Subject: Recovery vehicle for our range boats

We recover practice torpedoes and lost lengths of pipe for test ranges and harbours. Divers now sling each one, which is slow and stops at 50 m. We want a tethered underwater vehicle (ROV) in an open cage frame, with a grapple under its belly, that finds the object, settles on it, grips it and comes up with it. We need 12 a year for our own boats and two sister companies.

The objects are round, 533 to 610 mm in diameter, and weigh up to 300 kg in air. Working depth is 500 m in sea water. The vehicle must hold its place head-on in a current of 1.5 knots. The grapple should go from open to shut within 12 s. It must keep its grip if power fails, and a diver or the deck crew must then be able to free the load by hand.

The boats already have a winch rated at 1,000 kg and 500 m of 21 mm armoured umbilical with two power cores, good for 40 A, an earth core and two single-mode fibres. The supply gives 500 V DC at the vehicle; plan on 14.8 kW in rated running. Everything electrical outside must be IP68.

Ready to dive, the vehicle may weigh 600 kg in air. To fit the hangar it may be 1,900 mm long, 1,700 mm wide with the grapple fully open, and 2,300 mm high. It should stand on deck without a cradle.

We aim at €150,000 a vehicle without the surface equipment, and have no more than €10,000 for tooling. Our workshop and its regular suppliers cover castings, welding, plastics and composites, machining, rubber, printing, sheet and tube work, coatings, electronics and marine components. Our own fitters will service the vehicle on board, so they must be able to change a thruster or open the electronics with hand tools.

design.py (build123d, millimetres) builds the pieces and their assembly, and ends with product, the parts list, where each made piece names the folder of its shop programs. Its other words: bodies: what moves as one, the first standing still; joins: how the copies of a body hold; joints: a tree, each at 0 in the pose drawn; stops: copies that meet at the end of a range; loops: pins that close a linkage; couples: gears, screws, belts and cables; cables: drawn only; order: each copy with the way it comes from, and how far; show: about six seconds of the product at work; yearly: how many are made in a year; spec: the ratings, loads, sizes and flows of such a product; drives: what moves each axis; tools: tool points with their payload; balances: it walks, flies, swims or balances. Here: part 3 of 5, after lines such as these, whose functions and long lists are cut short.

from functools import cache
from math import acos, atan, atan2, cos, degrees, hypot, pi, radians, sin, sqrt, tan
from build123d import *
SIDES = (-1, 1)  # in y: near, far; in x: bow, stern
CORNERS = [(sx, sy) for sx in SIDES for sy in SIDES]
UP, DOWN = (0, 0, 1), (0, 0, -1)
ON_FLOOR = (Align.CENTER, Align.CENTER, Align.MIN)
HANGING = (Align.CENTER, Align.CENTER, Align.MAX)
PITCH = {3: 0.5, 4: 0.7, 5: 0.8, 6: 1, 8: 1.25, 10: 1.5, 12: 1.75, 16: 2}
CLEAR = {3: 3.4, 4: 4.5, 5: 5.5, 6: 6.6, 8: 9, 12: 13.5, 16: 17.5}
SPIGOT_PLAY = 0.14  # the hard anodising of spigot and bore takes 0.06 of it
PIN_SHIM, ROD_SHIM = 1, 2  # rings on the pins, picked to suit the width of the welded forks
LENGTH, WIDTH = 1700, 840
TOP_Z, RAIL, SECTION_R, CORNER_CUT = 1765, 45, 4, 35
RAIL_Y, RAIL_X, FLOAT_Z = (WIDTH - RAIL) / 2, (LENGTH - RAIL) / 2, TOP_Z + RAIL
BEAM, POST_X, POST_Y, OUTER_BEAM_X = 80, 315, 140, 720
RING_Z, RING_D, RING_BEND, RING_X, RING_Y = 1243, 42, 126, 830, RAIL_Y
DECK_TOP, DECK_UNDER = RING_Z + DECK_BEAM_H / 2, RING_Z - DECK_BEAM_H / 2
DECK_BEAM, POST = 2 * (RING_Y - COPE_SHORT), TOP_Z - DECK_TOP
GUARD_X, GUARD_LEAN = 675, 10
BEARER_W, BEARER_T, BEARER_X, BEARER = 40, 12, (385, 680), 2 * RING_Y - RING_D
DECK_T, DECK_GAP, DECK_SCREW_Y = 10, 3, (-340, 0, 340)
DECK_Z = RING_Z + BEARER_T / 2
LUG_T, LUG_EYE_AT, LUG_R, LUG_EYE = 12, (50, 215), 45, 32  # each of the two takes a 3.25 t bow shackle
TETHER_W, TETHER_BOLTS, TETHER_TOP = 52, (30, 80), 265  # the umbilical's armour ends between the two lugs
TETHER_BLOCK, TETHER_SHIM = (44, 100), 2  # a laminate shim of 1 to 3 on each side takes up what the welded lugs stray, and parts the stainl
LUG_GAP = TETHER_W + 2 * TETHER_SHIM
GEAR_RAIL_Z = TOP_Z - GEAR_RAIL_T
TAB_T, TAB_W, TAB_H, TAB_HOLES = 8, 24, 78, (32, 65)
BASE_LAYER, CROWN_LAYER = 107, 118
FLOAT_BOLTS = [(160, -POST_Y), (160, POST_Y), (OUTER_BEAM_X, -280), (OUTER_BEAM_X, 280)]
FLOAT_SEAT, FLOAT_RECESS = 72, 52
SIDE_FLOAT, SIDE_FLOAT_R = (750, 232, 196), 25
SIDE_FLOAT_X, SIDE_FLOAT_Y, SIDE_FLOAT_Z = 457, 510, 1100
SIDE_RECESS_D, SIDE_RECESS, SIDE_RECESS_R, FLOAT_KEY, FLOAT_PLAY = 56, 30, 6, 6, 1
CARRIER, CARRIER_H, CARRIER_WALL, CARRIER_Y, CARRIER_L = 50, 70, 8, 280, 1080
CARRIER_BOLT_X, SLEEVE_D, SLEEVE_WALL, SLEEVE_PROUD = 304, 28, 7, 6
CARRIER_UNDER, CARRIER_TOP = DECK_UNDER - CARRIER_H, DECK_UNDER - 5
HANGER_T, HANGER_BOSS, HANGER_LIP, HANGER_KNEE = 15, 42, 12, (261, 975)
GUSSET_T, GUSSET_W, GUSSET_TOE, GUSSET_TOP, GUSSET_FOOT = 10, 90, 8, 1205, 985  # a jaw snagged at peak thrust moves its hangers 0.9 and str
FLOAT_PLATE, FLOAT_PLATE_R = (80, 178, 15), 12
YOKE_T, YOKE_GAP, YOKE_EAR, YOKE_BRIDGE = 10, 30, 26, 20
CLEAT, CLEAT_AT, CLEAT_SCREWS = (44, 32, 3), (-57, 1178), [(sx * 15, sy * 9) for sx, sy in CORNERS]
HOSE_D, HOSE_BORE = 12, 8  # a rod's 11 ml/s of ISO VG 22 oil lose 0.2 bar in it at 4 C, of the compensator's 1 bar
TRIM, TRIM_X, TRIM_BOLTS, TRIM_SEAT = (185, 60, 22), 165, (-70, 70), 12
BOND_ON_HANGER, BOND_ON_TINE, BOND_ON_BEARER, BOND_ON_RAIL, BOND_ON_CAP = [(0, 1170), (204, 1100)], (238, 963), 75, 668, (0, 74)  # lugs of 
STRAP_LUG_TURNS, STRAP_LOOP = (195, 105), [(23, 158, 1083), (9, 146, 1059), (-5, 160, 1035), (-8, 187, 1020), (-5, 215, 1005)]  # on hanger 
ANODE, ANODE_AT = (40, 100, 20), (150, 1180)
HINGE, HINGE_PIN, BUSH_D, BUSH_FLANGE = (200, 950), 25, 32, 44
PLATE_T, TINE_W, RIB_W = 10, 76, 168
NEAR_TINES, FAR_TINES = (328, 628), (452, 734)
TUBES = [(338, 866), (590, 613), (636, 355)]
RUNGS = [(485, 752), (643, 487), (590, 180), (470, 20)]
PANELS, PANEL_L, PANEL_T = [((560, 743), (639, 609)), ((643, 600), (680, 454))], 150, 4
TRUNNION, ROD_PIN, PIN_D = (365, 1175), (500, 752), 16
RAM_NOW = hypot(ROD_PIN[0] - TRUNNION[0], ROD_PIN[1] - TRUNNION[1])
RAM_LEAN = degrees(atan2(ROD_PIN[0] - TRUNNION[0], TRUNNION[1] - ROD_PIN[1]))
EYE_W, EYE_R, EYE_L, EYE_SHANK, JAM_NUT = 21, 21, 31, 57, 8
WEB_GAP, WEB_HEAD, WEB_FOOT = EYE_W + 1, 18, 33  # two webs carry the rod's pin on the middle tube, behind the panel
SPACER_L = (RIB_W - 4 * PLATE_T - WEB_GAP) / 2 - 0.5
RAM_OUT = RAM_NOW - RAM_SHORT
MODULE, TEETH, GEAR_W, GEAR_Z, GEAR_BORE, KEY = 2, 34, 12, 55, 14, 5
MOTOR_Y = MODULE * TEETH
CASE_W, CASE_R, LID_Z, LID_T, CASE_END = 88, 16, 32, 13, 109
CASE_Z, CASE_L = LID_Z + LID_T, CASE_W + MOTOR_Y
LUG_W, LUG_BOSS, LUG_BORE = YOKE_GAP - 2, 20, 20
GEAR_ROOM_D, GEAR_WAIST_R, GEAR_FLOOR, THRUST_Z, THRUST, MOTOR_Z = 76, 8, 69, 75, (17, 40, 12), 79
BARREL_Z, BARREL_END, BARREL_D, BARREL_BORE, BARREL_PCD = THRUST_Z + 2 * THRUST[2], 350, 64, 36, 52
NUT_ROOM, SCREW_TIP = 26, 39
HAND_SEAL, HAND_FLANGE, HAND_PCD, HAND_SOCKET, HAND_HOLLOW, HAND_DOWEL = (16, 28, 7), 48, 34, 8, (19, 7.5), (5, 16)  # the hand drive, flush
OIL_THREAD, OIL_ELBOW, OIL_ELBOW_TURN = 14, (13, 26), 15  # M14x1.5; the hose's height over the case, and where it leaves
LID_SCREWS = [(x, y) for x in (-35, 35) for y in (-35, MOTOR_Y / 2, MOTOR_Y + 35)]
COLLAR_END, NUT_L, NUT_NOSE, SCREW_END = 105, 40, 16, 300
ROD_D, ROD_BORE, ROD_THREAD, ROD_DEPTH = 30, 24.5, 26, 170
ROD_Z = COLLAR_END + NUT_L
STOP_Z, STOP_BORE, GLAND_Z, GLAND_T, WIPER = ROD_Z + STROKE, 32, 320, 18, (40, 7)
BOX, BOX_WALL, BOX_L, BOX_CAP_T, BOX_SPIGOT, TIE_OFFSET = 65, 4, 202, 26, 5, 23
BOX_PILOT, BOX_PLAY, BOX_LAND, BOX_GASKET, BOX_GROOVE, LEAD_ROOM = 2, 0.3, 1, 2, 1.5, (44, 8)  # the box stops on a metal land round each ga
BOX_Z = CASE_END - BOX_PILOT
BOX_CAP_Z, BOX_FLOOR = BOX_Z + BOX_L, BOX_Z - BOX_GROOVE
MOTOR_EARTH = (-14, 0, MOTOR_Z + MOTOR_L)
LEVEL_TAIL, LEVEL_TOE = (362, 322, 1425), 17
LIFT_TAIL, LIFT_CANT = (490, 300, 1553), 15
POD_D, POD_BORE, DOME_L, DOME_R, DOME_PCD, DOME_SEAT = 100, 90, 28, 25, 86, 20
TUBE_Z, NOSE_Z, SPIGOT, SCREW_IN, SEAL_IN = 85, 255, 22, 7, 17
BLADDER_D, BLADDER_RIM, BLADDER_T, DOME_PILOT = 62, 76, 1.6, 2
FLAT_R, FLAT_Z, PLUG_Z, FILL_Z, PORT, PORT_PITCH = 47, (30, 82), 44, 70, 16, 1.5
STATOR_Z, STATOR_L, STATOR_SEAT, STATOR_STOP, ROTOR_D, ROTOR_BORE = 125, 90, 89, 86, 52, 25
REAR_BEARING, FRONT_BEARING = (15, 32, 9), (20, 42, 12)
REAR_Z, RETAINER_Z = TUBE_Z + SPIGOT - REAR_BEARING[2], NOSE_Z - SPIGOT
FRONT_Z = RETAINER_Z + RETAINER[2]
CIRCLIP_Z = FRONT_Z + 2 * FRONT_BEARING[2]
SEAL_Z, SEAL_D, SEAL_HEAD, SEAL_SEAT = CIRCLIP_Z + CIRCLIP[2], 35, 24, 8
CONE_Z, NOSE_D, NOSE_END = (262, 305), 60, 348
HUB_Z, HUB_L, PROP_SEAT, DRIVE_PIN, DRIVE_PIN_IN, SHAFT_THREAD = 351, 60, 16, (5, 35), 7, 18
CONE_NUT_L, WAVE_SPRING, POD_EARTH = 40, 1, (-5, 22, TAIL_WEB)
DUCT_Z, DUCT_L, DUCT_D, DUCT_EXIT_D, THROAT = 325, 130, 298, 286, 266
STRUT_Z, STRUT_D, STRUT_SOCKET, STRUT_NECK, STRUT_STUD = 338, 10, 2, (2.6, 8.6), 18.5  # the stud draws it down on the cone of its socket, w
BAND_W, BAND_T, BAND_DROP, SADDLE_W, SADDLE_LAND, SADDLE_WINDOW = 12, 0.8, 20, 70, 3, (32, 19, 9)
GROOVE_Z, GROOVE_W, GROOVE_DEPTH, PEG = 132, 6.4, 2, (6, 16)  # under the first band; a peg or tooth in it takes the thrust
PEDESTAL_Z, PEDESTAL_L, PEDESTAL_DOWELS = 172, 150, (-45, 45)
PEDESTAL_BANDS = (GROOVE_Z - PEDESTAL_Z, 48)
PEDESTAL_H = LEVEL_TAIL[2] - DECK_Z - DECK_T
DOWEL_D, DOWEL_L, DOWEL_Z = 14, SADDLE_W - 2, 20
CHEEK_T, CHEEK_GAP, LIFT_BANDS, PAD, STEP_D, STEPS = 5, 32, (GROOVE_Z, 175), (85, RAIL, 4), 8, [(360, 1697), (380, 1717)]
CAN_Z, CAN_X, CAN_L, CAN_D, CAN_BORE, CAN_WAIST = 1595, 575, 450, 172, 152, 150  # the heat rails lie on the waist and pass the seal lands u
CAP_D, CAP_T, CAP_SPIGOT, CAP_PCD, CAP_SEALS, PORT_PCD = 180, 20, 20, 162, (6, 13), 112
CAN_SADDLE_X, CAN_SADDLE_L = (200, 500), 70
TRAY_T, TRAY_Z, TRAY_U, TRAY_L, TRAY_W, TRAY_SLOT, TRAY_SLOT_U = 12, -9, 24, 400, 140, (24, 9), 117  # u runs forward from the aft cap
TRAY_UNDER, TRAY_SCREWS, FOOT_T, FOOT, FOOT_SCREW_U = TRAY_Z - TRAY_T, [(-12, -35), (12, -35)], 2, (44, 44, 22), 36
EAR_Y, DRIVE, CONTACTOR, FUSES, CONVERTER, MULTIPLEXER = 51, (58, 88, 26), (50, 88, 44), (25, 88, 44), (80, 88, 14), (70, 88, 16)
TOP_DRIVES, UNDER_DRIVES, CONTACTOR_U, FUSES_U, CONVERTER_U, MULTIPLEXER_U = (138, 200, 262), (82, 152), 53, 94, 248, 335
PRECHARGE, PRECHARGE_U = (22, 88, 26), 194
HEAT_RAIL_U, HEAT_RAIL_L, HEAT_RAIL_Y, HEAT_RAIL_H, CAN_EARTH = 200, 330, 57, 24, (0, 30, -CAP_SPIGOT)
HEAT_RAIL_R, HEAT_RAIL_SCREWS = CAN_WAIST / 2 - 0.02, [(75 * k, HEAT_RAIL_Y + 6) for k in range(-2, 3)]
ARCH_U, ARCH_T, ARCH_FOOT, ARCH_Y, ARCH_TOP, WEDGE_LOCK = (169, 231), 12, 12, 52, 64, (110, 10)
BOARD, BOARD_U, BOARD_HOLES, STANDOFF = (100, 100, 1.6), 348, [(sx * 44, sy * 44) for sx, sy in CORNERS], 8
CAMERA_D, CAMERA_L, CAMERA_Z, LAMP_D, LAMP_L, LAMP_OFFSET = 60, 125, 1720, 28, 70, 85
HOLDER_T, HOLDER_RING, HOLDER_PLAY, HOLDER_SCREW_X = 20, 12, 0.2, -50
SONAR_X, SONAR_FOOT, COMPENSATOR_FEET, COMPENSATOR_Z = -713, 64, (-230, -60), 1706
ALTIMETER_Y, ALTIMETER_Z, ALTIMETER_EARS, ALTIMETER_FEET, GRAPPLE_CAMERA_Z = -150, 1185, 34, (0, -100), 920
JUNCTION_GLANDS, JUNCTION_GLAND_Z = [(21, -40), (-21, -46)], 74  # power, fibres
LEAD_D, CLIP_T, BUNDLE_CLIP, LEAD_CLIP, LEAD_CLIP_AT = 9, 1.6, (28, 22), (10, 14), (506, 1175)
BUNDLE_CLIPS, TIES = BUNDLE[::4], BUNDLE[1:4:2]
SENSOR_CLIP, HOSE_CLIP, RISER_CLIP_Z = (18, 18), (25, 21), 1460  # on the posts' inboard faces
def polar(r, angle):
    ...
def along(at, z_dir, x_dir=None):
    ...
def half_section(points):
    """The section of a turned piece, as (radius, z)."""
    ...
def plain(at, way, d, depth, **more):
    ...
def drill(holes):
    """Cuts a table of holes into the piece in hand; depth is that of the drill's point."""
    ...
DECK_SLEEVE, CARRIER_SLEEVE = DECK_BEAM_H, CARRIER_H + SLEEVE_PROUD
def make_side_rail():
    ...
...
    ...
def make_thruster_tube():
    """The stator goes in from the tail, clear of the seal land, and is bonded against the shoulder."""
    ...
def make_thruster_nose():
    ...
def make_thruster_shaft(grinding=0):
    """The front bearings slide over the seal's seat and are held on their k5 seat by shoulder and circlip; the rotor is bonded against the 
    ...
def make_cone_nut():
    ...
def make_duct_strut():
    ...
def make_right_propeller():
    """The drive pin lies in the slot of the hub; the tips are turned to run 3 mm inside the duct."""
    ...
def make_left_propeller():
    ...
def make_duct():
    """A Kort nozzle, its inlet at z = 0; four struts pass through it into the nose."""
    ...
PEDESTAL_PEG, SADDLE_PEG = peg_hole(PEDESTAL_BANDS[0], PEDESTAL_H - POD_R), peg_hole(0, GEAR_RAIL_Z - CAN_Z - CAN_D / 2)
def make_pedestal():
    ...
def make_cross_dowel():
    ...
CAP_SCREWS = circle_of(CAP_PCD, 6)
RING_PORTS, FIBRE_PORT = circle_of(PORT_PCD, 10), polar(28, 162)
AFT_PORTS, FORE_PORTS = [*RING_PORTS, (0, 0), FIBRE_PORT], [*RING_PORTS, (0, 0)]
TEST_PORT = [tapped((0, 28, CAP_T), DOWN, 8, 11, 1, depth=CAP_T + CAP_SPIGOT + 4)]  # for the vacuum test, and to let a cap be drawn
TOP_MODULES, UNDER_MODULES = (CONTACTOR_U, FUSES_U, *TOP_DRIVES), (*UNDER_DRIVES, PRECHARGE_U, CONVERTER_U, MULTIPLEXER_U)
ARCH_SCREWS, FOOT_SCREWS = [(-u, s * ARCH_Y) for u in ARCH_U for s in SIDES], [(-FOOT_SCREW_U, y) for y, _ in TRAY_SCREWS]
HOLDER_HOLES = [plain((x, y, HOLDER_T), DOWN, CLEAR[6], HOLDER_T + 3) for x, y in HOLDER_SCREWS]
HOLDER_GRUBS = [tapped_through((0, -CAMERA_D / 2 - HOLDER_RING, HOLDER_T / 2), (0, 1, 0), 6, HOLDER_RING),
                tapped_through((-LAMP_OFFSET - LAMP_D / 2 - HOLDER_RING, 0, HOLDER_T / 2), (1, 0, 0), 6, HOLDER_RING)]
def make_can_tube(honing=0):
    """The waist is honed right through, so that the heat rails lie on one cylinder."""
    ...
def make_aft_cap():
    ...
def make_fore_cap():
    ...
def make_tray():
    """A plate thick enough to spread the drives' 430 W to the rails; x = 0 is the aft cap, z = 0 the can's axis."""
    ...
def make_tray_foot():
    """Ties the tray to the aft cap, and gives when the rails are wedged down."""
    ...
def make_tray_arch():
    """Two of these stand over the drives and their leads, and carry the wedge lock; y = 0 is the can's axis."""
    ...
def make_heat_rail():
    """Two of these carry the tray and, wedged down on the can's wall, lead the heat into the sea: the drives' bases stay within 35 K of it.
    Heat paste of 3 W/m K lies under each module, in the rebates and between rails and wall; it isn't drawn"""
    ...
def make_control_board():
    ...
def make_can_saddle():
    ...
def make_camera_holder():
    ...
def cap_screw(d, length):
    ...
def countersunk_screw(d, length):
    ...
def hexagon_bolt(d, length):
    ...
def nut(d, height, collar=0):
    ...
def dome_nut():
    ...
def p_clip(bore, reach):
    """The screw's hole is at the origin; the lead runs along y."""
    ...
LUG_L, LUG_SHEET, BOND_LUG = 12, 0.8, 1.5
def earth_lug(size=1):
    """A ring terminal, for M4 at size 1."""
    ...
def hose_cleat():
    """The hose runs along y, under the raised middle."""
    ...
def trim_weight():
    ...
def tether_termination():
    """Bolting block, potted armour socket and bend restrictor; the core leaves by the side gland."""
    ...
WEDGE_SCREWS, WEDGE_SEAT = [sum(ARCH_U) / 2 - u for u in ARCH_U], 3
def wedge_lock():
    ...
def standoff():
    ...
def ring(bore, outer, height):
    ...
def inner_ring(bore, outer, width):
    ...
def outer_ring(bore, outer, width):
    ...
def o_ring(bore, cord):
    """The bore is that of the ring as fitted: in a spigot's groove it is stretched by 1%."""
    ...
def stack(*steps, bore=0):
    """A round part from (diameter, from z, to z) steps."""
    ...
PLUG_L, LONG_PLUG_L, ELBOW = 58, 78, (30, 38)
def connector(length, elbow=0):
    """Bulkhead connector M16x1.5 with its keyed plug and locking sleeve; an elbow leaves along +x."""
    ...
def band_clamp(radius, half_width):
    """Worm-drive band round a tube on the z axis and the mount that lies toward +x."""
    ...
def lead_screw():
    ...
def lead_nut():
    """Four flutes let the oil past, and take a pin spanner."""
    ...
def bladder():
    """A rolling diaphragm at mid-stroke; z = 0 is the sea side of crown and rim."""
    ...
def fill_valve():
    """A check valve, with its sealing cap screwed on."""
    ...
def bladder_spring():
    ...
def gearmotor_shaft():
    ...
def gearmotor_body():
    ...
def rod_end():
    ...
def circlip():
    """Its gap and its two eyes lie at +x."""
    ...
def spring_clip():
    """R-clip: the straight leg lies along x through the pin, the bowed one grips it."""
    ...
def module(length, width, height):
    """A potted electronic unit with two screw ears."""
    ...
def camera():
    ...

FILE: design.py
def lamp():
    r = LAMP_D / 2
    return turned([(0, HOLDER_T - LAMP_L), (6, HOLDER_T - LAMP_L), (6, -28), (r, -28, 3), (r, HOLDER_T), (r + 3, HOLDER_T), (r + 3, HOLDER_T + 6, 1),
                   (r - 2, HOLDER_T + 6), (r - 2, HOLDER_T + 2), (0, HOLDER_T + 2)])


SONAR_PLUG = along((50, -50, -30), (1, -1, 0))


def sonar():
    with BuildPart() as unit:
        revolve(half_section([(0, -230), (56, -230, 24), (56, -182, 10), (41, -170), (41, -152), (48, -152, 2), (48, -50, 2), (40, -50), (40, -6), (0, -6)]), Axis.Z)
        with BuildSketch():
            RectangleRounded(2 * SONAR_FOOT + 20, 60, 10)
        extrude(amount=-6)
        with Locations(SONAR_PLUG):
            Cylinder(8, 40, align=HANGING)
        drill([plain((s * SONAR_FOOT, 0, 0), DOWN, CLEAR[6], 9) for s in SIDES])
    return unit.part


def compensator():
    """Spring-loaded oil reservoir in two ring feet; z = 0 is its axis."""
    with BuildPart() as unit:
        with Locations((sum(COMPENSATOR_FEET) / 2, 0, 0)):
            Cylinder(32, 300, rotation=(0, 90, 0))
        with Locations(*[(x, 0, 0) for x in COMPENSATOR_FEET]):
            Cylinder(35, 16, rotation=(0, 90, 0))
            Box(16, 30, GEAR_RAIL_Z - COMPENSATOR_Z, align=ON_FLOOR)
        drill([plain((x, 0, GEAR_RAIL_Z - COMPENSATOR_Z), DOWN, 8, 18) for x in COMPENSATOR_FEET])
    return unit.part


def junction_box():
    """Stands on a sensor tab, z = 0; the umbilical's socket is on -x."""
    with BuildPart() as unit:
        with BuildSketch(), Locations((0, -42)):
            RectangleRounded(74, 74, 14)
        extrude(amount=54)
        with Locations((-30, -56, 27)):
            Cylinder(16, 27, rotation=(0, -90, 0), align=ON_FLOOR)
        with Locations(*JUNCTION_GLANDS):
            add(stack((26, 50, JUNCTION_GLAND_Z - 12), (17, JUNCTION_GLAND_Z - 12, JUNCTION_GLAND_Z)))
        drill([plain((0, -z, 54), DOWN, CLEAR[6], 58) for z in TAB_HOLES])
    return unit.part


def altimeter():
    """Its two feet are x = 0; it looks down between the jaws, from above the yokes' landing vee."""
    with BuildPart() as unit:
        with Locations((-31, 0, 0)):
            add(stack((54, -335, -300), (50, -300, 15)))
        with Locations(*[(0, 0, z) for z in ALTIMETER_FEET]):
            Box(8, 2 * ALTIMETER_EARS + 20, 30, align=(Align.MAX, Align.CENTER, Align.CENTER))
        drill([plain((0, y, z), (-1, 0, 0), CLEAR[6], 11) for y, z in ALTIMETER_SCREWS])
    return unit.part


def anode():
    with BuildPart() as block:
        with BuildSketch():
            SlotOverall(ANODE[1], ANODE[0])
        extrude(amount=ANODE[2])
        drill([plain((0, 0, ANODE[2]), DOWN, CLEAR[8], ANODE[2] + 4)])
    return block.part


def oil_elbow():
    """The hose is crimped on its tail."""
    height, reach = OIL_ELBOW
    with BuildPart() as fitting:
        add(stack((OIL_THREAD, -8, 0), (19, 0, height + 9)))
        with Locations((0, 0, height)):
            Cylinder(HOSE_D / 2 + 1.5, reach, rotation=(0, 90, 0), align=ON_FLOOR)
    return fitting.part


# ---------------------------------------------------------------- places

X, Y, MINUS_X, MINUS_Y = (1, 0, 0), (0, 1, 0), (-1, 0, 0), (0, -1, 0)
HALVES = [Rot(0, 0, 180), Rot(0, 0, 0)]  # what is drawn at +y is near, then far; what is drawn at +x is bow, then stern
FLIP = Rot(180, 0, 0)


def spot(place, point=(0, 0, 0)):
    return tuple(round(v, 3) for v in (place * Pos(*point)).position)


def way(place, direction=UP):
    return tuple(round(v, 6) for v in (place * Pos(*direction)).position - place.position)


def across(x, thickness, y=0, z=0):
    """A plate that stands across the vehicle, its middle at x."""
    return along((x - thickness / 2, y, z), X, Y)


def in_hole(hole, sunk=0):
    """The place of a screw whose head bears on a hole's mouth or counterbore."""
    depth = sunk + hole.get("counterbore", (0, 0))[1]
    return along(Vector(hole["at"]) + Vector(hole["along"]) * depth, -Vector(hole["along"]))


def jaw_point(point, x=0):
    return along((x, *point), X, Y)


RAIL_Z = TOP_Z + RAIL / 2
CORNER_IN = CORNER_CUT / 2 + RAIL / 2 / sqrt(2)
TINES = [[s * x for x in tines for s in SIDES] for tines in (NEAR_TINES, FAR_TINES)]  # for each jaw: two inner, two outer
TWIN, RIB_X = (TINE_W - PLATE_T) / 2, (RIB_W - PLATE_T) / 2
HINGES = [half * jaw_point(HINGE, x) for half, tines in zip(HALVES, TINES) for x in tines[:2]]
HANGERS = [half * across(x, HANGER_T, 0, HINGE[1]) for half, tines in zip(HALVES, TINES) for x in tines[:2]]
GUSSETS = [half * along((s * (tines[1] + bay * HANGER_T / 2), CARRIER_Y - (CARRIER + GUSSET_T) / 2, CARRIER_UNDER), (0, -s * bay, 0), (s * bay, 0, 0)) * Pos(0, 0, -GUSSET_T / 2)
           for half, tines, bay in zip(HALVES, TINES, (1, -1)) for s in SIDES]  # each stands in the bay between a near and a far hanger
ANODES = [h * Pos(*HANGER_TAPS[0]["at"]) for h in HANGERS]
RAMS = [half * along((0, *TRUNNION), (0, *polar(1, RAM_LEAN - 90)), MINUS_X) for half in HALVES]
MOTORS = [r * Pos(0, MOTOR_Y, 0) for r in RAMS]
RODS = [r * Pos(0, 0, RAM_OUT) for r in RAMS]
ROD_PINS = [half * along((-RIB_W / 2, *ROD_PIN), X, UP) for half in HALVES]
TRUNNIONS = [half * jaw_point(TRUNNION, -YOKE_GAP / 2 - YOKE_T) for half in HALVES]
RAM_PLUGS = [m * Pos(0, 0, BOX_CAP_Z + BOX_CAP_T) for m in MOTORS]
OIL_ELBOWS = [r * along(OIL_PORT_AT, X, (0, *polar(-1, 90 - OIL_ELBOW_TURN))) for r in RAMS]
MOTOR_PHASE = Rot(0, 0, 90)  # a tooth faces the screw gear's gap
HAND_DRIVES = [m * MOTOR_PHASE for m in MOTORS]


def level_thruster(sx, sy):
    """Its mount (+x toward the pedestal), the pod (+x toward the connector) and the way of the plug's elbow."""
    c, s = polar(1, LEVEL_TOE)
    tail, axis = (sx * LEVEL_TAIL[0], sy * LEVEL_TAIL[1], LEVEL_TAIL[2]), (sx * c, -sy * s, 0)
    return along(tail, axis, DOWN), along(tail, axis, (-sx * s, -sy * c, -1)), -Vector(axis)


def lift_thruster(sx, sy):
    c, s = polar(1, LIFT_CANT)
    tail, axis, out = (sx * LIFT_TAIL[0], sy * LIFT_TAIL[1], LIFT_TAIL[2]), (0, -sy * s, c), (0, sy * c, s)
    return along(tail, axis, out), along(tail, axis, (-sx, 0, 0)), -Vector(out)


MOUNTS, PODS, ELBOW_WAYS = zip(*[thruster(sx, sy) for thruster in (level_thruster, lift_thruster) for sx, sy in CORNERS])
RIGHT_HAND = [sx == sy for sx, sy in CORNERS] * 2
POD_PLUGS = [along(spot(p, (FLAT_R, 0, PLUG_Z)), way(p, X), e) for p, e in zip(PODS, ELBOW_WAYS)]
PEDESTALS = [along(spot(m, (PEDESTAL_H, 0, PEDESTAL_Z)), UP, way(m)) for m in MOUNTS[:4]]
BRACKETS = [Pos(sx * LIFT_TAIL[0], sy * RAIL_Y, TOP_Z) * HALVES[sy > 0] for sx, sy in CORNERS]

STRUTS = [along((*polar(NOSE_D / 2, a), STRUT_Z), (*polar(1, a), 0), UP) for a in STRUT_ANGLES]
TUBE_SCREWS = [in_hole(h, 0.3) for h in TUBE_HOLES]
CROSSWISE = Rot(90, 0, 0) * Rot(0, 0, 90)  # a dowel's thread stands upright
CAN = along((CAN_X - CAN_L, 0, CAN_Z), X, Y)
CAPS = [along((CAN_X - CAN_L, 0, CAN_Z), MINUS_X, MINUS_Y), along((CAN_X, 0, CAN_Z), X, Y)]
TRAY = Pos(CAN_X - CAP_SPIGOT, 0, CAN_Z)
ON_TRAY = {u: TRAY * Pos(-u, 0, TRAY_Z) for u in TOP_MODULES} | {u: TRAY * Pos(-u, 0, TRAY_UNDER) * FLIP for u in UNDER_MODULES}
BOARD_PLACE = TRAY * Pos(-BOARD_U, 0, TRAY_Z + STANDOFF)
WEDGE = TRAY * Pos(-sum(ARCH_U) / 2, 0, ARCH_TOP)
SADDLES = [Pos(x, 0, GEAR_RAIL_Z) * FLIP for x in CAN_SADDLE_X]
HOLDERS = [along((22, -386, CAMERA_Z), MINUS_Y, X), along((-815, 110, CAMERA_Z), MINUS_X, MINUS_Y), along((758, -75, CAMERA_Z), X, Y)]  # side, fore, aft
HOLDERS += [along((CAMERA_Z - TOP_Z - YOKE_GAP / 2 - YOKE_T, 0, GRAPPLE_CAMERA_Z), DOWN, Y)]  # looks down between the jaws
JUNCTION = along((232, -118, TOP_Z), MINUS_Y, X)
*TABS, YOKE_TAB = [h * Pos(HOLDER_SCREW_X, TOP_Z - CAMERA_Z, -TAB_T) for h in HOLDERS]
TABS += [JUNCTION * Pos(0, 0, -TAB_T)]
TETHER = Pos(0, 0, TOP_Z)
TETHER_NUTS = [TETHER * along((LUG_GAP / 2 + LUG_T, 0, z), X, Y) for z in TETHER_BOLTS]
CLEATS = [half * along((CLEAT_AT[0], CARRIER_Y + CARRIER / 2, CLEAT_AT[1]), Y, X) for half in HALVES]
TRIMS = [along((sx * TRIM_X, sy * (CARRIER_Y - CARRIER / 2), CARRIER_UNDER + CARRIER_H / 2), (0, -sy, 0), X) for sx, sy in CORNERS]
SONAR = Pos(SONAR_X, 0, GEAR_RAIL_Z)
ALTIMETER = Pos(-YOKE_GAP / 2 - YOKE_T, ALTIMETER_Y, ALTIMETER_Z)
SIDE_FLOATS = [along((sx * SIDE_FLOAT_X, sy * SIDE_FLOAT_Y, SIDE_FLOAT_Z), (0, sy, 0), (-sy, 0, 0)) for sx, sy in CORNERS]
FLOAT_PLATE_Z = FLOAT_KEY - SIDE_FLOAT[2] - FLOAT_PLATE[2]
TOP_BOLTS = [half * Pos(x, y, 0) for half in HALVES for x, y in FLOAT_BOLTS]
SEAT_Z = FLOAT_Z + BASE_LAYER + FLOAT_SEAT
CARRIER_BOLTS = [Pos(sx * CARRIER_BOLT_X, sy * CARRIER_Y, 0) for sx, sy in CORNERS]
CLIPS_ON_POSTS = [along((x, sy * (POST_Y + BEAM / 2), z - BUNDLE_CLIP[1]), (0, sy, 0), UP) for x, z in BUNDLE_CLIPS for sy in SIDES]
CLIPS_ON_CARRIER = [along((LEAD_CLIP_AT[0], sy * (CARRIER_Y - CARRIER / 2), LEAD_CLIP_AT[1]), (0, -sy, 0), X) for sy in SIDES]
RISER_CLIPS = [along((sx * POST_X, sy * (POST_Y - BEAM / 2), RISER_CLIP_Z), (0, -sy, 0), MINUS_X if sx < sy else X) for sx, sy in CORNERS]
CLIPS = CLIPS_ON_POSTS + RISER_CLIPS + CLIPS_ON_CARRIER
BONDS = [CAPS[1] * along((*BOND_ON_CAP, CAP_T), UP, Y), along((BOND_ON_RAIL, 0, GEAR_RAIL_Z), DOWN, MINUS_X),  # in pairs: can to cage, cage to carrier, carrier to each jaw
         along((BEARER_X[0], BOND_ON_BEARER, DECK_Z - BEARER_T), DOWN, MINUS_Y), along((FAR_TINES[0] + HANGER_T / 2, *BOND_ON_HANGER[0]), X, UP)]
for sy, x in zip(SIDES, (NEAR_TINES[0], -FAR_TINES[0])):
    BONDS += [along((x - width / 2, sy * y, z), MINUS_X, (0, sy * cos(radians(turn)), sin(radians(turn))))
              for width, (y, z), turn in zip((HANGER_T, TINE_W), (BOND_ON_HANGER[1], BOND_ON_TINE), STRAP_LUG_TURNS)]
EARTHS = [p * along(POD_EARTH, DOWN, X) for p in PODS] + [m * along(MOTOR_EARTH, UP, Y) for m in MOTORS] + [CAPS[1] * along(CAN_EARTH, DOWN, X)]
HEAT_RAILS = [TRAY * Pos(-HEAT_RAIL_U, 0, 0) * half for half in HALVES]
PROBE = CAPS[0] * Pos(-15, -68, -CAP_SPIGOT) * FLIP
TIE_SEATS = [m * Pos(0, 0, BOX_CAP_Z) * in_hole(h) for m in MOTORS for h in BOX_CAP_HOLES[:4]]


def panel_place(top, bottom):
    slope = Vector(0, top[0] - bottom[0], top[1] - bottom[1])
    return along((0, (top[0] + bottom[0]) / 2, (top[1] + bottom[1]) / 2), Vector(X).cross(slope), X)


def copies(shape, places):
    return [place * shape for place in places]


def each(frames, *local):
    """Every local place in every frame."""
    return [frame * place for frame in frames for place in local]


def up(*heights):
    return [Pos(0, 0, z) for z in heights]


if __name__ == "__main__":
    assembly = Compound(children=[
        *copies(make_side_rail(), each(HALVES[::-1], Pos(0, -RAIL_Y, RAIL_Z))),  # Side rail
        *copies(make_end_rail(), each(HALVES, Pos(RAIL_X, 0, RAIL_Z) * Rot(0, 0, 90))),  # End rail
        *copies(make_corner_rail(), [Pos(sx * (LENGTH / 2 - CORNER_IN), sy * (WIDTH / 2 - CORNER_IN), RAIL_Z) * Rot(0, 0, degrees(atan2(sy, sx)) + 90) for sx, sy in CORNERS]),  # Corner rail
        *copies(make_top_beam(), [Pos(s * x, 0, RAIL_Z) * Rot(0, 0, 90) for x in (POST_X, OUTER_BEAM_X) for s in SIDES]),  # Top beam
        *copies(make_top_tie(), [Pos(0, s * POST_Y, RAIL_Z) for s in SIDES]),  # Top tie
        *copies(make_lift_lug(), each(HALVES, across((LUG_GAP + LUG_T) / 2, LUG_T, 0, TOP_Z))),  # Lift lug
        Pos(0, 0, GEAR_RAIL_Z) * make_equipment_rail(),  # Equipment rail-1
        *copies(make_sensor_tab(), TABS),  # Sensor tab
        *copies(make_bracket_pad(), each(BRACKETS, Pos(0, 0, -PAD[2]))),  # Bracket pad
        *copies(make_bracket_cheek(), each(BRACKETS, *[across(s * (CHEEK_GAP + CHEEK_T) / 2, CHEEK_T) for s in SIDES])),  # Bracket cheek
        *copies(make_bracket_step(), each(BRACKETS, *[jaw_point((y - RAIL_Y, z - TOP_Z)) for y, z in STEPS])),  # Bracket step
        *copies(make_main_post(), [along((sx * POST_X, sy * POST_Y, DECK_TOP + POST / 2), (-sy, 0, 0), UP) for sx, sy in CORNERS]),  # Main post
        *copies(make_guard_post(), [Pos(sx * GUARD_X, sy * RING_Y, RING_Z) * HALVES[sx > 0] * Rot(0, GUARD_LEAN, 0) for sx, sy in CORNERS]),  # Guard post
        *copies(make_guard_ring(), each(HALVES, Pos(0, 0, RING_Z))),  # Guard ring
        *copies(make_deck_beam(), each(HALVES, Pos(POST_X, 0, RING_Z) * Rot(0, 0, 90))),  # Deck beam
        *copies(make_deck_sleeve(), each(CARRIER_BOLTS, *up(RING_Z))),  # Deck sleeve
        *copies(make_deck_tie(), [Pos(0, s * POST_Y, RING_Z) for s in SIDES]),  # Deck tie
        *copies(make_deck_bearer(), each(HALVES, *[Pos(x, 0, DECK_Z - BEARER_T) * Rot(0, 0, 90) for x in BEARER_X])),  # Deck bearer
        *copies(make_deck_plate(), each(HALVES, Pos(0, 0, DECK_Z))),  # Deck plate
        *copies(cap_screw(6, 20), each(HALVES, *[Pos(0, 0, DECK_Z) * in_hole(h) for h in DECK_HOLES])),  # Deck screw
        TETHER * tether_termination(),  # Tether termination-1
        *copies(make_tether_shim(), each(HALVES, across((TETHER_W + TETHER_SHIM) / 2, TETHER_SHIM, 0, TOP_Z))),  # Tether shim
        *copies(hexagon_bolt(16, 110), each(TETHER_NUTS, Pos(0, 0, -LUG_GAP - 2 * LUG_T) * FLIP)),  # Tether bolt
        *copies(ring(17, 30, 3), TETHER_NUTS),  # Tether washer
        *copies(nut(16, 14.8, 4.8), each(TETHER_NUTS, *up(3))),  # Tether nut

        *copies(make_base_float(), each(HALVES, Pos(0, 0, FLOAT_Z))),  # Base float
        HALVES[0] * Pos(0, 0, FLOAT_Z + BASE_LAYER) * make_bow_float(),  # Bow float-1
        Pos(0, 0, FLOAT_Z + BASE_LAYER) * make_stern_float(),  # Stern float-1
        *copies(ring(13.5, 44, 4), each(TOP_BOLTS, *up(SEAT_Z))),  # Float washer
        *copies(hexagon_bolt(12, 250), each(TOP_BOLTS, *up(SEAT_Z + 4))),  # Float bolt
        *copies(nut(12, 10.8, 3.6), each(TOP_BOLTS, Pos(0, 0, TOP_Z) * FLIP)),  # Float nut
        *copies(make_side_float(), SIDE_FLOATS),  # Side float
        *copies(ring(17, 50, 3), each(SIDE_FLOATS, *up(-SIDE_RECESS))),  # Side float washer
        *copies(cap_screw(16, 200), each(SIDE_FLOATS, *up(3 - SIDE_RECESS))),  # Side float screw
        *copies(nut(16, 14.8, 4.8), each(SIDE_FLOATS, Pos(0, 0, FLOAT_PLATE_Z) * FLIP)),  # Side float nut

        *copies(make_carrier_beam(), each(HALVES, Pos(0, CARRIER_Y, CARRIER_UNDER + CARRIER_H / 2))),  # Carrier beam
        *copies(make_carrier_sleeve(), each(CARRIER_BOLTS, *up(DECK_UNDER - CARRIER_SLEEVE / 2))),  # Carrier sleeve
        *copies(make_hanger(), HANGERS),  # Hanger
        *copies(make_gusset(), GUSSETS),  # Gusset
        *copies(make_yoke(), [across(s * (YOKE_GAP + YOKE_T) / 2, YOKE_T, 0, TRUNNION[1]) for s in SIDES]),  # Yoke
        YOKE_TAB * make_yoke_tab(),  # Yoke tab-1
        *copies(make_float_plate(), each(SIDE_FLOATS, *up(FLOAT_PLATE_Z))),  # Float plate
        *copies(cap_screw(16, 180), each(CARRIER_BOLTS, Pos(0, 0, DECK_UNDER - CARRIER_SLEEVE - 3) * FLIP)),  # Carrier bolt
        *copies(ring(17, 30, 3), each(up(DECK_TOP, DECK_UNDER - CARRIER_SLEEVE - 3), *CARRIER_BOLTS)),  # Carrier washer
        *copies(nut(16, 14.8, 4.8), each(CARRIER_BOLTS, *up(DECK_TOP + 3))),  # Carrier nut
        *copies(anode(), ANODES),  # Anode
        *copies(cap_screw(8, 35), each(ANODES, *up(ANODE[2]))),  # Anode screw
        *copies(trim_weight(), TRIMS),  # Trim weight
        *copies(ring(8.4, 24, 2), each(TRIMS, *[Pos(x, 0, TRIM_SEAT) for x in TRIM_BOLTS])),  # Trim washer
        *copies(cap_screw(8, 25), each(TRIMS, *[Pos(x, 0, TRIM_SEAT + 2) for x in TRIM_BOLTS])),  # Trim screw
        *copies(hose_cleat(), CLEATS),  # Hose cleat
        *copies(ring(5.3, 10, 1), each(CLEATS, *[Pos(x, y, CLEAT[2]) for x, y in CLEAT_SCREWS])),  # Cleat washer
        *copies(cap_screw(5, 12), each(CLEATS, *[Pos(x, y, CLEAT[2] + 1) for x, y in CLEAT_SCREWS])),  # Cleat screw
        *copies(make_hinge_bush(), each(HINGES, FLIP * Pos(0, 0, HANGER_T / 2), Pos(0, 0, HANGER_T / 2))),  # Hinge bush

        *copies(make_inner_tine(), [half * across(x + s * TWIN, PLATE_T, *HINGE) for half, tines in zip(HALVES, TINES) for x in tines[:2] for s in SIDES]),  # Inner tine
        *copies(make_outer_tine(), [half * across(x + s * TWIN, PLATE_T, *HINGE) for half, tines in zip(HALVES, TINES) for x in tines[2:] for s in SIDES]),  # Outer tine
        *copies(make_rung(), [half * jaw_point(p, x) for half, tines in zip(HALVES, TINES) for x in tines for p in RUNGS]),  # Rung
        *copies(make_near_tube(), [HALVES[0] * jaw_point(p) for p in TUBES]),  # Near tube
        *copies(make_far_tube(), [jaw_point(p) for p in TUBES]),  # Far tube
        *copies(make_rib_plate(), each(HALVES, *[across(s * RIB_X, PLATE_T, *HINGE) for s in SIDES])),  # Rib plate
        *copies(make_rod_web(), each(HALVES, *[across(s * (WEB_GAP + PLATE_T) / 2, PLATE_T, *HINGE) for s in SIDES])),  # Rod web
        *copies(make_rib_panel(), each(HALVES, *[panel_place(*p) for p in PANELS])),  # Rib panel
        *copies(make_hinge_pin(), each(HINGES, *up(-TINE_W / 2))),  # Hinge pin
        *copies(make_hinge_shim(), each(HINGES, *[turn * Pos(0, 0, PLATE_T - TINE_W / 2) for turn in (Pos(), FLIP)])),  # Hinge shim
        *copies(ring(HINGE_PIN + 0.1, 35, PIN_SHIM), each(HINGES, *up(TINE_W / 2))),  # Hinge pin shim
        *copies(ring(17, 30, 3), each(HINGES, *up(TINE_W / 2 + PIN_SHIM))),  # Hinge washer
        *copies(nut(16, 14.8, 4.8), each(HINGES, *up(TINE_W / 2 + PIN_SHIM + 3))),  # Hinge nut
        *copies(make_rod_pin(), ROD_PINS),  # Rod pin
        *copies(make_rod_spacer(), each(ROD_PINS, Pos(0, 0, PLATE_T + SPACER_L) * FLIP, Pos(0, 0, RIB_W - PLATE_T - SPACER_L))),  # Rod spacer
        *copies(ring(PIN_D + 0.1, 22, ROD_SHIM), each(ROD_PINS, *up(RIB_W))),  # Rod pin shim
        *copies(ring(17, 30, 3), each(ROD_PINS, *up(RIB_W + ROD_SHIM))),  # Rod pin washer
        *copies(spring_clip(), each(ROD_PINS, *up(CLIP_Z))),  # Rod pin clip
        *copies(make_trunnion_pin(), TRUNNIONS),  # Trunnion pin
        *copies(ring(PIN_D + 0.1, 22, PIN_SHIM), each(TRUNNIONS, *up(TRUNNION_STACK - PIN_SHIM))),  # Trunnion shim
        *copies(ring(*TRUNNION_WASHER), each(TRUNNIONS, *up(TRUNNION_STACK))),  # Trunnion washer
        *copies(nut(TRUNNION_THREAD, 8.4, 3), each(TRUNNIONS, *up(TRUNNION_STACK + TRUNNION_WASHER[2]))),  # Trunnion nut

        *copies(make_gear_case(), RAMS),  # Gear case
        *copies(make_case_lid(), RAMS),  # Case lid
        *copies(ring(PIN_D + 0.04, LUG_BORE + 0.04, LUG_W), each(RAMS, along((-LUG_W / 2, 0, 0), X))),  # Trunnion bush
        *copies(make_lid_gasket(), each(RAMS, *up(CASE_Z - (BOX_GROOVE + BOX_GASKET) / 2))),  # Lid gasket
        *copies(cap_screw(6, 25), each(RAMS, *[Pos(x, y, LID_Z) * FLIP for x, y in LID_SCREWS])),  # Lid screw
        *copies(oil_elbow(), OIL_ELBOWS),  # Oil elbow
        *copies(outer_ring(*THRUST), each(RAMS, *up(THRUST_Z, THRUST_Z + THRUST[2]))),  # Thrust bearing outer
        *copies(inner_ring(*THRUST), each(RAMS, *up(THRUST_Z, THRUST_Z + THRUST[2]))),  # Thrust bearing inner
        *copies(lead_screw(), RAMS),  # Lead screw
        *copies(lead_nut(), RODS),  # Lead nut
        *copies(make_spur_gear(), each(RAMS, Pos(0, 0, GEAR_Z), Pos(0, MOTOR_Y, GEAR_Z) * MOTOR_PHASE)),  # Spur gear
        *copies(flat_bar(KEY, KEY, 14), each(RAMS, *[p * Pos(GEAR_BORE / 2 - 3 + KEY / 2, 0, GEAR_Z + 3) for p in (Pos(), Pos(0, MOTOR_Y, 0) * MOTOR_PHASE)])),  # Gear key
        *copies(nut(12, 10.8, 3.6), each(RAMS, Pos(0, 0, GEAR_Z) * FLIP)),  # Screw nut
        *copies(ring(5.5, 18, 2), each(MOTORS, *up(GEAR_Z - 2))),  # Motor shaft washer
        *copies(cap_screw(5, 12), each(MOTORS, Pos(0, 0, GEAR_Z - 2) * FLIP)),  # Motor shaft screw
        *copies(make_hand_drive(), HAND_DRIVES),  # Hand drive
        *copies(ring(0, *HAND_DOWEL), each(HAND_DRIVES, *[Pos(x, y, GEAR_Z - HAND_DOWEL[1] / 2) for x, y in HAND_DOWELS])),  # Hand drive dowel
        *copies(countersunk_screw(5, 20), each(HAND_DRIVES, *[in_hole(h, 0.3) for h in HAND_HOLES[:2]])),  # Hand drive screw
        *copies(ring(HAND_SEAL[0] - 0.2, HAND_SEAL[1] + 0.1, HAND_SEAL[2]), each(MOTORS, *up(LID_SEATS[2][3]))),  # Hand drive seal
        *copies(gearmotor_body(), MOTORS),  # Gearmotor
        *copies(gearmotor_shaft(), each(MOTORS, MOTOR_PHASE)),  # Gearmotor shaft
        *copies(cap_screw(5, 12), each(RAMS, *[in_hole(h) for h in CASE_GEAR_SIDE[10:]])),  # Motor screw
        *copies(make_barrel(), RAMS),  # Barrel
        *copies(cap_screw(5, 35), each(RAMS, *[in_hole(h) for h in CASE_GEAR_SIDE[6:10]])),  # Barrel screw
        *copies(o_ring(60, 2), each(RAMS, *up(BARREL_Z + 5))),  # Barrel seal
        *copies(make_rod(), each(RODS, *up(ROD_Z))),  # Rod
        *copies(rod_end(), each(RAMS, *up(RAM_NOW))),  # Rod end
        *copies(nut(16, JAM_NUT), each(RAMS, *up(RAM_NOW - EYE_L))),  # Jam nut
        *copies(make_rod_gland(), RAMS),  # Rod gland
        *copies(o_ring(36, 2), each(RAMS, *up(BARREL_END - 1.4))),  # Gland seal
        *copies(o_ring(29, 2.5), each(RAMS, *up(BARREL_END + 5))),  # Rod seal
        *copies(ring(ROD_D - 0.2, WIPER[0] + 0.1, WIPER[1]), each(RAMS, *up(BARREL_END + GLAND_T - WIPER[1]))),  # Wiper
        *copies(ring(5.3, 10, 1), each(RAMS, *[in_hole(h) for h in GLAND_HOLES])),  # Gland washer
        *copies(cap_screw(5, 30), each(RAMS, *[in_hole(h, -1) for h in GLAND_HOLES])),  # Gland screw
        *copies(make_motor_box(), each(MOTORS, Pos(0, 0, BOX_Z + BOX_L / 2) * Rot(0, 90, 0))),  # Motor box
        *copies(make_box_gasket(), each(MOTORS, *up(*[z + (BOX_GROOVE - BOX_GASKET) / 2 for z in (BOX_FLOOR, BOX_CAP_Z)]))),  # Box gasket
        *copies(make_box_cap(), each(MOTORS, *up(BOX_CAP_Z))),  # Box cap
        *copies(stack((4, -235, 0)), each(TIE_SEATS, *up(4.5))),  # Tie rod
        *copies(ring(4.1, 7, 1), TIE_SEATS),  # Tie seal
        *copies(dome_nut(), each(TIE_SEATS, *up(1))),  # Tie nut
        *copies(connector(LONG_PLUG_L), RAM_PLUGS),  # Actuator connector

        *copies(make_thruster_nose(), PODS),  # Thruster nose
        *copies(make_thruster_tube(), PODS),  # Thruster tube
        *copies(make_thruster_tail(), PODS),  # Thruster tail
        *copies(make_thruster_dome(), PODS),  # Thruster dome
        *copies(make_thruster_shaft(), PODS),  # Thruster shaft
        *copies(stack((80, -12, 0), (STATOR_SEAT - 0.1, 0, STATOR_L), (80, STATOR_L, STATOR_L + 12), bore=ROTOR_D + 2), each(PODS, *up(STATOR_Z))),  # Stator
        *copies(ring(ROTOR_BORE, ROTOR_D, STATOR_L), each(PODS, *up(STATOR_Z))),  # Rotor
        *copies(outer_ring(*FRONT_BEARING), each(PODS, *up(FRONT_Z, FRONT_Z + FRONT_BEARING[2]))),  # Front bearing outer
        *copies(inner_ring(*FRONT_BEARING), each(PODS, *up(FRONT_Z, FRONT_Z + FRONT_BEARING[2]))),  # Front bearing inner
        *copies(circlip(), each(PODS, *up(CIRCLIP_Z))),  # Circlip
        *copies(make_bearing_retainer(), PODS),  # Bearing retainer
        *copies(countersunk_screw(4, 12), each(PODS, *[in_hole(h, 0.2) for h in RETAINER_HOLES])),  # Retainer screw
        *copies(ring(26, REAR_BEARING[1] - 0.4, WAVE_SPRING), each(PODS, *up(REAR_Z - WAVE_SPRING))),  # Bearing spring
        *copies(outer_ring(*REAR_BEARING), each(PODS, *up(REAR_Z))),  # Rear bearing outer
        *copies(inner_ring(*REAR_BEARING), each(PODS, *up(REAR_Z))),  # Rear bearing inner
        *copies(stack((26, 0, 3), (32, 3, SEAL_HEAD), bore=FRONT_BEARING[0] - 0.09), each(PODS, *up(SEAL_Z))),  # Seal head
        *copies(ring(FRONT_BEARING[0] + 1, SEAL_D + 0.07, SEAL_SEAT), each(PODS, *up(SEAL_Z + SEAL_HEAD))),  # Seal seat
        *copies(o_ring(POD_BORE - SPIGOT_PLAY - 1.6 * 2.5, 2.5), each(PODS, *up(TUBE_Z + SEAL_IN, NOSE_Z - SEAL_IN))),  # Thruster seal
        *copies(bladder(), each(PODS, *up(DOME_L + DOME_PILOT))),  # Bladder
        *copies(make_bladder_piston(), each(PODS, *up(DOME_L + DOME_PILOT))),  # Bladder piston
        *copies(bladder_spring(), PODS),  # Bladder spring
        *copies(make_piston_stop(), PODS),  # Piston stop
        *copies(countersunk_screw(5, 12), each(PODS, *TUBE_SCREWS)),  # Tube screw
        *copies(cap_screw(4, 16), each(PODS, *[in_hole(h) for h in DOME_HOLES])),  # Dome screw
        *copies(connector(*ELBOW), POD_PLUGS),  # Thruster connector

        *copies(fill_valve(), each(PODS, along((FLAT_R, 0, FILL_Z), X))),  # Fill valve
        *copies(countersunk_screw(5, 10), each(PODS, in_hole(BLEED_HOLE, 0.3))),  # Bleed screw
        *copies(ring(0, *DRIVE_PIN), each(PODS, along((-DRIVE_PIN[1] / 2, 0, HUB_Z + DRIVE_PIN_IN), X))),  # Drive pin
        *copies(make_right_propeller(), [p * Pos(0, 0, HUB_Z) for p, right in zip(PODS, RIGHT_HAND) if right]),  # Right propeller
        *copies(make_left_propeller(), [p * Pos(0, 0, HUB_Z) for p, right in zip(PODS, RIGHT_HAND) if not right]),  # Left propeller
        *copies(make_cone_nut(), each(PODS, *up(HUB_Z + HUB_L))),  # Cone nut
        *copies(stack((5, -12, 0)), each(PODS, Pos(0, 0, HUB_Z + HUB_L) * in_hole(CONE_NUT_HOLES[0], 0.5))),  # Cone nut lock
        *copies(make_duct_strut(), each(PODS, *STRUTS)),  # Duct strut
        *copies(make_duct(), each(PODS, *up(DUCT_Z))),  # Duct
        *copies(make_pedestal(), PEDESTALS),  # Pedestal
        *copies(ring(0, *PEG), each(PEDESTALS, in_hole(PEDESTAL_PEG, PEG[1])) + each(SADDLES, in_hole(SADDLE_PEG, PEG[1]))),  # Cradle peg
        *copies(make_cross_dowel(), each(PEDESTALS, *[Pos(x, 0, DOWEL_Z) * CROSSWISE for x in PEDESTAL_DOWELS]) + each(SADDLES, Pos(0, 0, DOWEL_Z) * CROSSWISE)),  # Cross dowel
        *copies(cap_screw(8, 40), each(PEDESTALS, *[Pos(x, 0, -DECK_T) * FLIP for x in PEDESTAL_DOWELS])),  # Pedestal screw
        *copies(band_clamp(POD_R, SADDLE_W / 2), each(MOUNTS[:4], *up(*[PEDESTAL_Z + x for x in PEDESTAL_BANDS]))),  # Pedestal band
        *copies(band_clamp(POD_R, CHEEK_GAP / 2 + CHEEK_T), each(MOUNTS[4:], *up(*LIFT_BANDS))),  # Bracket band

        CAN * make_can_tube(),  # Can tube-1
        CAPS[0] * make_fore_cap(),  # Fore cap-1
        CAPS[1] * make_aft_cap(),  # Aft cap-1
        *copies(o_ring(CAN_BORE - SPIGOT_PLAY - 1.6 * 3, 3), each(CAPS, *up(*[-z for z in CAP_SEALS]))),  # Can seal
        *copies(cap_screw(5, 30), each(CAPS, *[Pos(x, y, CAP_T) for x, y in CAP_SCREWS])),  # Cap screw
        *copies(connector(PLUG_L), [CAPS[0] * Pos(*p, CAP_T) for p in FORE_PORTS[:-1]] + [CAPS[1] * Pos(*p, CAP_T) for p in AFT_PORTS[:-1]]),  # Can connector
        CAPS[1] * Pos(*FIBRE_PORT, CAP_T) * connector(PLUG_L),  # Fibre connector-1
        CAPS[0] * in_hole(TEST_PORT[0]) * stack((8, -8, 0), (12, 0, 4)),  # Test plug-1
        CAPS[0] * Pos(0, 0, CAP_T) * stack((PORT, -13, 0), (22, 0, 16)),  # Depth gauge-1
        TRAY * make_tray(),  # Tray-1
        TRAY * make_tray_foot(),  # Tray foot-1
        *copies(cap_screw(5, 10), each([TRAY], *[along((-FOOT_T, y, z), MINUS_X) for y, z in TRAY_SCREWS], *[Pos(x, y, TRAY_UNDER - FOOT_T) * FLIP for x, y in FOOT_SCREWS])),  # Tray screw
        *copies(make_tray_arch(), [TRAY * across(-u, ARCH_T) for u in ARCH_U]),  # Tray arch
        *copies(cap_screw(4, 20), [TRAY * Pos(x, y, TRAY_UNDER) * FLIP for x, y in ARCH_SCREWS]),  # Arch screw
        WEDGE * wedge_lock(),  # Wedge lock-1
        *copies(cap_screw(3, 8), [WEDGE * Pos(x, 0, WEDGE_SEAT) for x in WEDGE_SCREWS]),  # Wedge screw
        *copies(make_heat_rail(), HEAT_RAILS),  # Heat rail
        *copies(cap_screw(4, 20), each(HEAT_RAILS, *[Pos(x, y, TRAY_Z) for x, y in HEAT_RAIL_SCREWS])),  # Heat rail screw
        PROBE * flat_bar(10, 6, 8),  # Leak probe-1
        ON_TRAY[CONTACTOR_U] * module(*CONTACTOR),  # Contactor-1
        ON_TRAY[FUSES_U] * module(*FUSES),  # Fuse block-1
        *copies(module(*DRIVE), [ON_TRAY[u] for u in TOP_DRIVES + UNDER_DRIVES]),  # Motor drive
        ON_TRAY[PRECHARGE_U] * module(*PRECHARGE),  # Precharge unit-1
        ON_TRAY[CONVERTER_U] * module(*CONVERTER),  # Converter-1
        ON_TRAY[MULTIPLEXER_U] * module(*MULTIPLEXER),  # Multiplexer-1
        *copies(cap_screw(3, 8), each(ON_TRAY.values(), *[Pos(0, s * EAR_Y, 2) for s in SIDES])),  # Module screw
        *copies(standoff(), [BOARD_PLACE * Pos(x, y, -STANDOFF) for x, y in BOARD_HOLES]),  # Standoff
        BOARD_PLACE * make_control_board(),  # Control board-1
        *copies(cap_screw(3, 6), [BOARD_PLACE * Pos(x, y, BOARD[2]) for x, y in BOARD_HOLES]),  # Board screw
        *copies(make_can_saddle(), SADDLES),  # Can saddle
        *copies(cap_screw(8, 45), [Pos(x, 0, TOP_Z) for x in CAN_SADDLE_X]),  # Saddle screw
        *copies(band_clamp(CAN_D / 2, SADDLE_W / 2), [along((x, 0, CAN_Z), X, UP) for x in CAN_SADDLE_X]),  # Can band

        *copies(make_camera_holder(), HOLDERS),  # Camera holder
        *copies(ring(6.4, 12, 1.6), each(HOLDERS, *[in_hole(h) for h in HOLDER_HOLES])),  # Holder washer
        *copies(cap_screw(6, 30), each(HOLDERS, *[in_hole(h, -1.6) for h in HOLDER_HOLES])),  # Holder screw
        *copies(camera(), HOLDERS),  # Camera
        *copies(ring(0, CAMERA_D - 16, 4), each(HOLDERS, *up(HOLDER_T + 4))),  # Camera window
        *copies(lamp(), each(HOLDERS, Pos(-LAMP_OFFSET, 0, 0))),  # Lamp
        *copies(ring(0, LAMP_D - 4, 3), each(HOLDERS, Pos(-LAMP_OFFSET, 0, HOLDER_T + 2))),  # Lamp window
        *copies(stack((6, -HOLDER_RING, 0)), each(HOLDERS, *[in_hole(h) for h in HOLDER_GRUBS])),  # Holder set screw
        SONAR * sonar(),  # Sonar-1
        *copies(cap_screw(6, 16), [SONAR * Pos(s * SONAR_FOOT, 0, -6) * FLIP for s in SIDES]),  # Sonar screw
        Pos(0, 0, COMPENSATOR_Z) * compensator(),  # Compensator-1
        *copies(cap_screw(8, 25), [Pos(x, 0, TOP_Z) for x in COMPENSATOR_FEET]),  # Compensator screw
        JUNCTION * junction_box(),  # Junction box-1
        *copies(cap_screw(6, 65), [JUNCTION * Pos(0, -z, 54) for z in TAB_HOLES]),  # Junction screw
        ALTIMETER * altimeter(),  # Altimeter-1
        *copies(cap_screw(6, 16), [ALTIMETER * along((-8, y, z), MINUS_X) for y, z in ALTIMETER_SCREWS]),  # Altimeter screw
        *copies(earth_lug(), EARTHS),  # Earth lug
        *copies(cap_screw(4, 8), each(EARTHS, *up(LUG_SHEET))),  # Earth screw
        *copies(earth_lug(BOND_LUG), BONDS),  # Bonding lug
        *copies(cap_screw(6, 10), each(BONDS, *up(LUG_SHEET))),  # Bonding screw
        *copies(p_clip(*BUNDLE_CLIP), CLIPS_ON_POSTS),  # Bundle clip
        RISER_CLIPS[0] * p_clip(*SENSOR_CLIP),  # Sensor clip-1
        RISER_CLIPS[1] * p_clip(*HOSE_CLIP),  # Hose clip-1
        *copies(p_clip(*LEAD_CLIP), RISER_CLIPS[2:] + CLIPS_ON_CARRIER),  # Lead clip
        *copies(cap_screw(4, 8), each(CLIPS, *up(CLIP_T))),  # Clip screw
    ])


# ---------------------------------------------------------------- product

ALU, STAINLESS, ACETAL = "aluminium 6061-T6", "stainless steel 316", "acetal (POM)"
GREY, YELLOW, BLACK, BLACK_PLASTIC = "#dcdee0 paint", "#f2b705 paint", "#17181b paint", "#1b1c1f plastic"
JAW_NAMES = ("near", "far")
POD_NAMES = [f"{end} {side} {kind} propeller" for kind in ("level", "vertical") for end in ("bow", "stern") for side in JAW_NAMES]


def made(material, finish, *names):
    return {name: {"folder": name.lower().replace(" ", "_"), "material": material, "finish": finish} for name in names}


def standard(**names):
    return {name.replace("_", " "): {"bought": size, "material": STAINLESS, "finish": "stainless steel"} for name, size in names.items()}


def unit(name, material, finish, grams, *threads):
    return {"bought": name, "material": material, "finish": finish, "grams": grams, **({"threads": list(threads)} if threads else {})}


def thread(male, d, start, end, pitch=None):
    return {"male": male, "d": d, "pitch": pitch or PITCH[d], "from": start, "to": end}


def seal(size):
    return {"bought": f"ORING {size}", "material": "rubber NBR", "finish": "black rubber"}


PORT_THREAD, FILL_THREAD = thread(True, PORT, (0, 0, 0), (0, 0, -13), PORT_PITCH), thread(True, 8, (0, 0, 0), (0, 0, -8), 1)
THRUSTER_MOTOR = "frameless brushless motor 500 V 1.5 kW, 12 N m at 1200 rpm, with Hall sensors"
GEARMOTOR = "oil-immersed pressure-tolerant brushless gear motor 500 V 600 W, 100 bar, 16:1, 20 N m at 250 rpm, with 24 V wet brake of 0.6 N m and multiturn resolver encoder"
SCREW_SET, THRUST_BEARING, SHAFT_SEAL = "lead screw Tr20x4 with machined end and fluted bronze nut", "angular contact ball bearing 7203", "mechanical shaft seal 20x35, carbon on ceramic"
CAMERA, LAMP, BAND = "subsea HD camera 24 V 5 W, 500 m", "subsea LED lamp 24 V 20 W, 500 m", "worm-drive band clamp 12 mm, W5"

pieces = {
    **made(ALU, GREY, "Side rail", "End rail", "Corner rail", "Top beam", "Top tie", "Lift lug", "Equipment rail", "Sensor tab", "Bracket pad", "Bracket cheek", "Bracket step",
           "Main post", "Guard post", "Deck beam", "Deck sleeve", "Deck tie", "Deck bearer"),
    **made("aluminium 6061-T4", GREY, "Guard ring"),
    **made("foam", YELLOW, "Base float", "Bow float", "Stern float", "Side float"),
    **made(ALU, "aluminium", "Carrier beam", "Carrier sleeve", "Hanger", "Gusset", "Yoke", "Yoke tab", "Float plate", "Inner tine", "Outer tine", "Rung", "Near tube", "Far tube", "Rib plate", "Rod web", "Rib panel",
           "Rod spacer", "Hinge shim"),
    **made(ALU, BLACK, "Deck plate"),
    **made(ALU, "#17181b anodised", "Gear case", "Case lid", "Barrel", "Motor box", "Box cap", "Thruster nose", "Thruster tube", "Thruster tail", "Thruster dome", "Cone nut",
           "Can tube", "Fore cap", "Aft cap"),
    **made(STAINLESS, "stainless steel", "Hinge pin", "Rod pin", "Trunnion pin", "Rod", "Thruster shaft", "Duct strut", "Cross dowel", "Hand drive"),
    **made(ACETAL, BLACK_PLASTIC, "Hinge bush", "Rod gland", "Pedestal", "Can saddle", "Camera holder", "Bladder piston", "Piston stop"),
    **made(ACETAL, "#26272b plastic", "Duct"),
    **made("aluminium A356", "#4a4b50 paint", "Right propeller", "Left propeller"),
    **made("rubber NBR", "black rubber", "Lid gasket", "Box gasket"),
    **made("alloy steel 42CrMo4", "steel", "Spur gear"),
    **made("aluminium 5052-H32", "aluminium", "Tray foot"),
    **made("phenolic laminate", BLACK_PLASTIC, "Tether shim"),
    **made(ALU, "aluminium", "Tray", "Tray arch", "Heat rail", "Bearing retainer"),
    **made("FR4", "green plastic", "Control board"),
    **standard(Deck_screw="ISO4762 M6x20", Float_bolt="ISO4017 M12x250", Float_nut="ISO7040 M12", Side_float_screw="ISO4762 M16x200", Side_float_nut="ISO7040 M16",
               Carrier_washer="ISO7089 M16", Carrier_nut="ISO7040 M16", Anode_screw="ISO4762 M8x35", Hinge_washer="ISO7089 M16",
               Hinge_nut="ISO7040 M16", Rod_pin_washer="ISO7089 M16", Trunnion_nut="ISO7040 M10", Lid_screw="ISO4762 M6x25", Hand_drive_screw="ISO10642 M5x20",
               Screw_nut="ISO7040 M12", Motor_shaft_screw="ISO4762 M5x12", Motor_screw="ISO4762 M5x12", Barrel_screw="ISO4762 M5x35", Gland_washer="ISO7089 M5", Gland_screw="ISO4762 M5x30",
               Tie_rod="ROD M4x235", Tie_nut="DIN1587 M4", Tube_screw="ISO10642 M5x12", Dome_screw="ISO4762 M4x16", Pedestal_screw="ISO4762 M8x40",
               Cap_screw="ISO4762 M5x30", Tray_screw="ISO4762 M5x10", Module_screw="ISO4762 M3x8", Arch_screw="ISO4762 M4x20", Wedge_screw="ISO4762 M3x8", Board_screw="ISO4762 M3x6",
               Saddle_screw="ISO4762 M8x45", Holder_washer="ISO7089 M6", Holder_screw="ISO4762 M6x30", Holder_set_screw="ISO4026 M6x12", Sonar_screw="ISO4762 M6x16",
               Compensator_screw="ISO4762 M8x25", Junction_screw="ISO4762 M6x65", Altimeter_screw="ISO4762 M6x16", Cone_nut_lock="ISO4026 M5x12", Clip_screw="ISO4762 M4x8", Earth_screw="ISO4762 M4x8", Heat_rail_screw="ISO4762 M4x20",
               Tether_bolt="ISO4017 M16x110", Tether_washer="ISO7089 M16", Tether_nut="ISO7040 M16", Trim_screw="ISO4762 M8x25", Cleat_washer="ISO7089 M5", Cleat_screw="ISO4762 M5x12",
               Jam_nut="ISO4035 M16", Retainer_screw="ISO10642 M4x12", Bonding_screw="ISO4762 M6x10",
               Drive_pin="ISO2338 5x35", Cradle_peg="ISO2338 6x16", Hand_drive_dowel="ISO2338 5x16"),
    "Front bearing outer": {"bought": "BEARING 6004"}, "Front bearing inner": {"bought": "BEARING 6004"},
    "Rear bearing outer": {"bought": "BEARING 6002"}, "Rear bearing inner": {"bought": "BEARING 6002"},
    "Barrel seal": seal("60x2"), "Gland seal": seal("36x2"), "Rod seal": seal("29x2.5"), "Thruster seal": seal("85x2.5"), "Can seal": seal("146x3"),
    "Carrier bolt": unit("socket head screw M16x180, threaded to the head, A4-80", STAINLESS, "stainless steel", 280, thread(True, 16, (0, 0, -4), (0, 0, -180))),
    "Float washer": unit("large washer DIN 440 M12", STAINLESS, "stainless steel", 44),
    "Side float washer": unit("large washer ISO 7093 M16", STAINLESS, "stainless steel", 41),
    "Motor shaft washer": unit("large washer DIN 440 M5", STAINLESS, "stainless steel", 4),
    "Trunnion washer": unit("heavy washer DIN 7349 M10", STAINLESS, "stainless steel", 13),
    **{name: unit(f"shim washer DIN 988 {size}", STAINLESS, "stainless steel", grams)
       for name, size, grams in (("Hinge pin shim", "25x35x1", 3.7), ("Trunnion shim", "16x22x1", 1.4), ("Rod pin shim", "16x22x2", 2.8))},
    "Anode": unit("zinc anode 100 x 40 x 20", "zinc", "zinc", 510),
    "Rod pin clip": unit("R-clip DIN 11024, 4 mm", "stainless spring steel 301", "stainless steel", 14) | {"flexible": True},
    "Trunnion bush": unit("polymer plain bearing 16x20x28", ACETAL, BLACK_PLASTIC, 5),
    "Oil elbow": unit(f"adjustable hose elbow M14x1.5 with O-ring and crimp sleeve, {HOSE_BORE} mm bore", STAINLESS, "blackened steel", 55,
                      thread(True, OIL_THREAD, (0, 0, 0), (0, 0, -8), PORT_PITCH)),
    "Hand drive seal": unit("radial shaft seal 16x28x7 with two lips and stainless springs, 5 bar", "rubber NBR", "black rubber", 6),
    "Thrust bearing outer": unit(THRUST_BEARING, "bearing steel 100Cr6", "steel", 45), "Thrust bearing inner": unit(THRUST_BEARING, "bearing steel 100Cr6", "steel", 20),
    "Lead screw": unit(SCREW_SET, "steel C45", "steel", 500, thread(True, 12, (0, 0, GEAR_Z + 0.5), (0, 0, SCREW_TIP))),
    "Lead nut": unit(SCREW_SET, "phosphor bronze", "bronze", 270, thread(True, ROD_THREAD, (0, 0, ROD_Z), (0, 0, ROD_Z + NUT_NOSE), ROD_THREAD - ROD_BORE)),
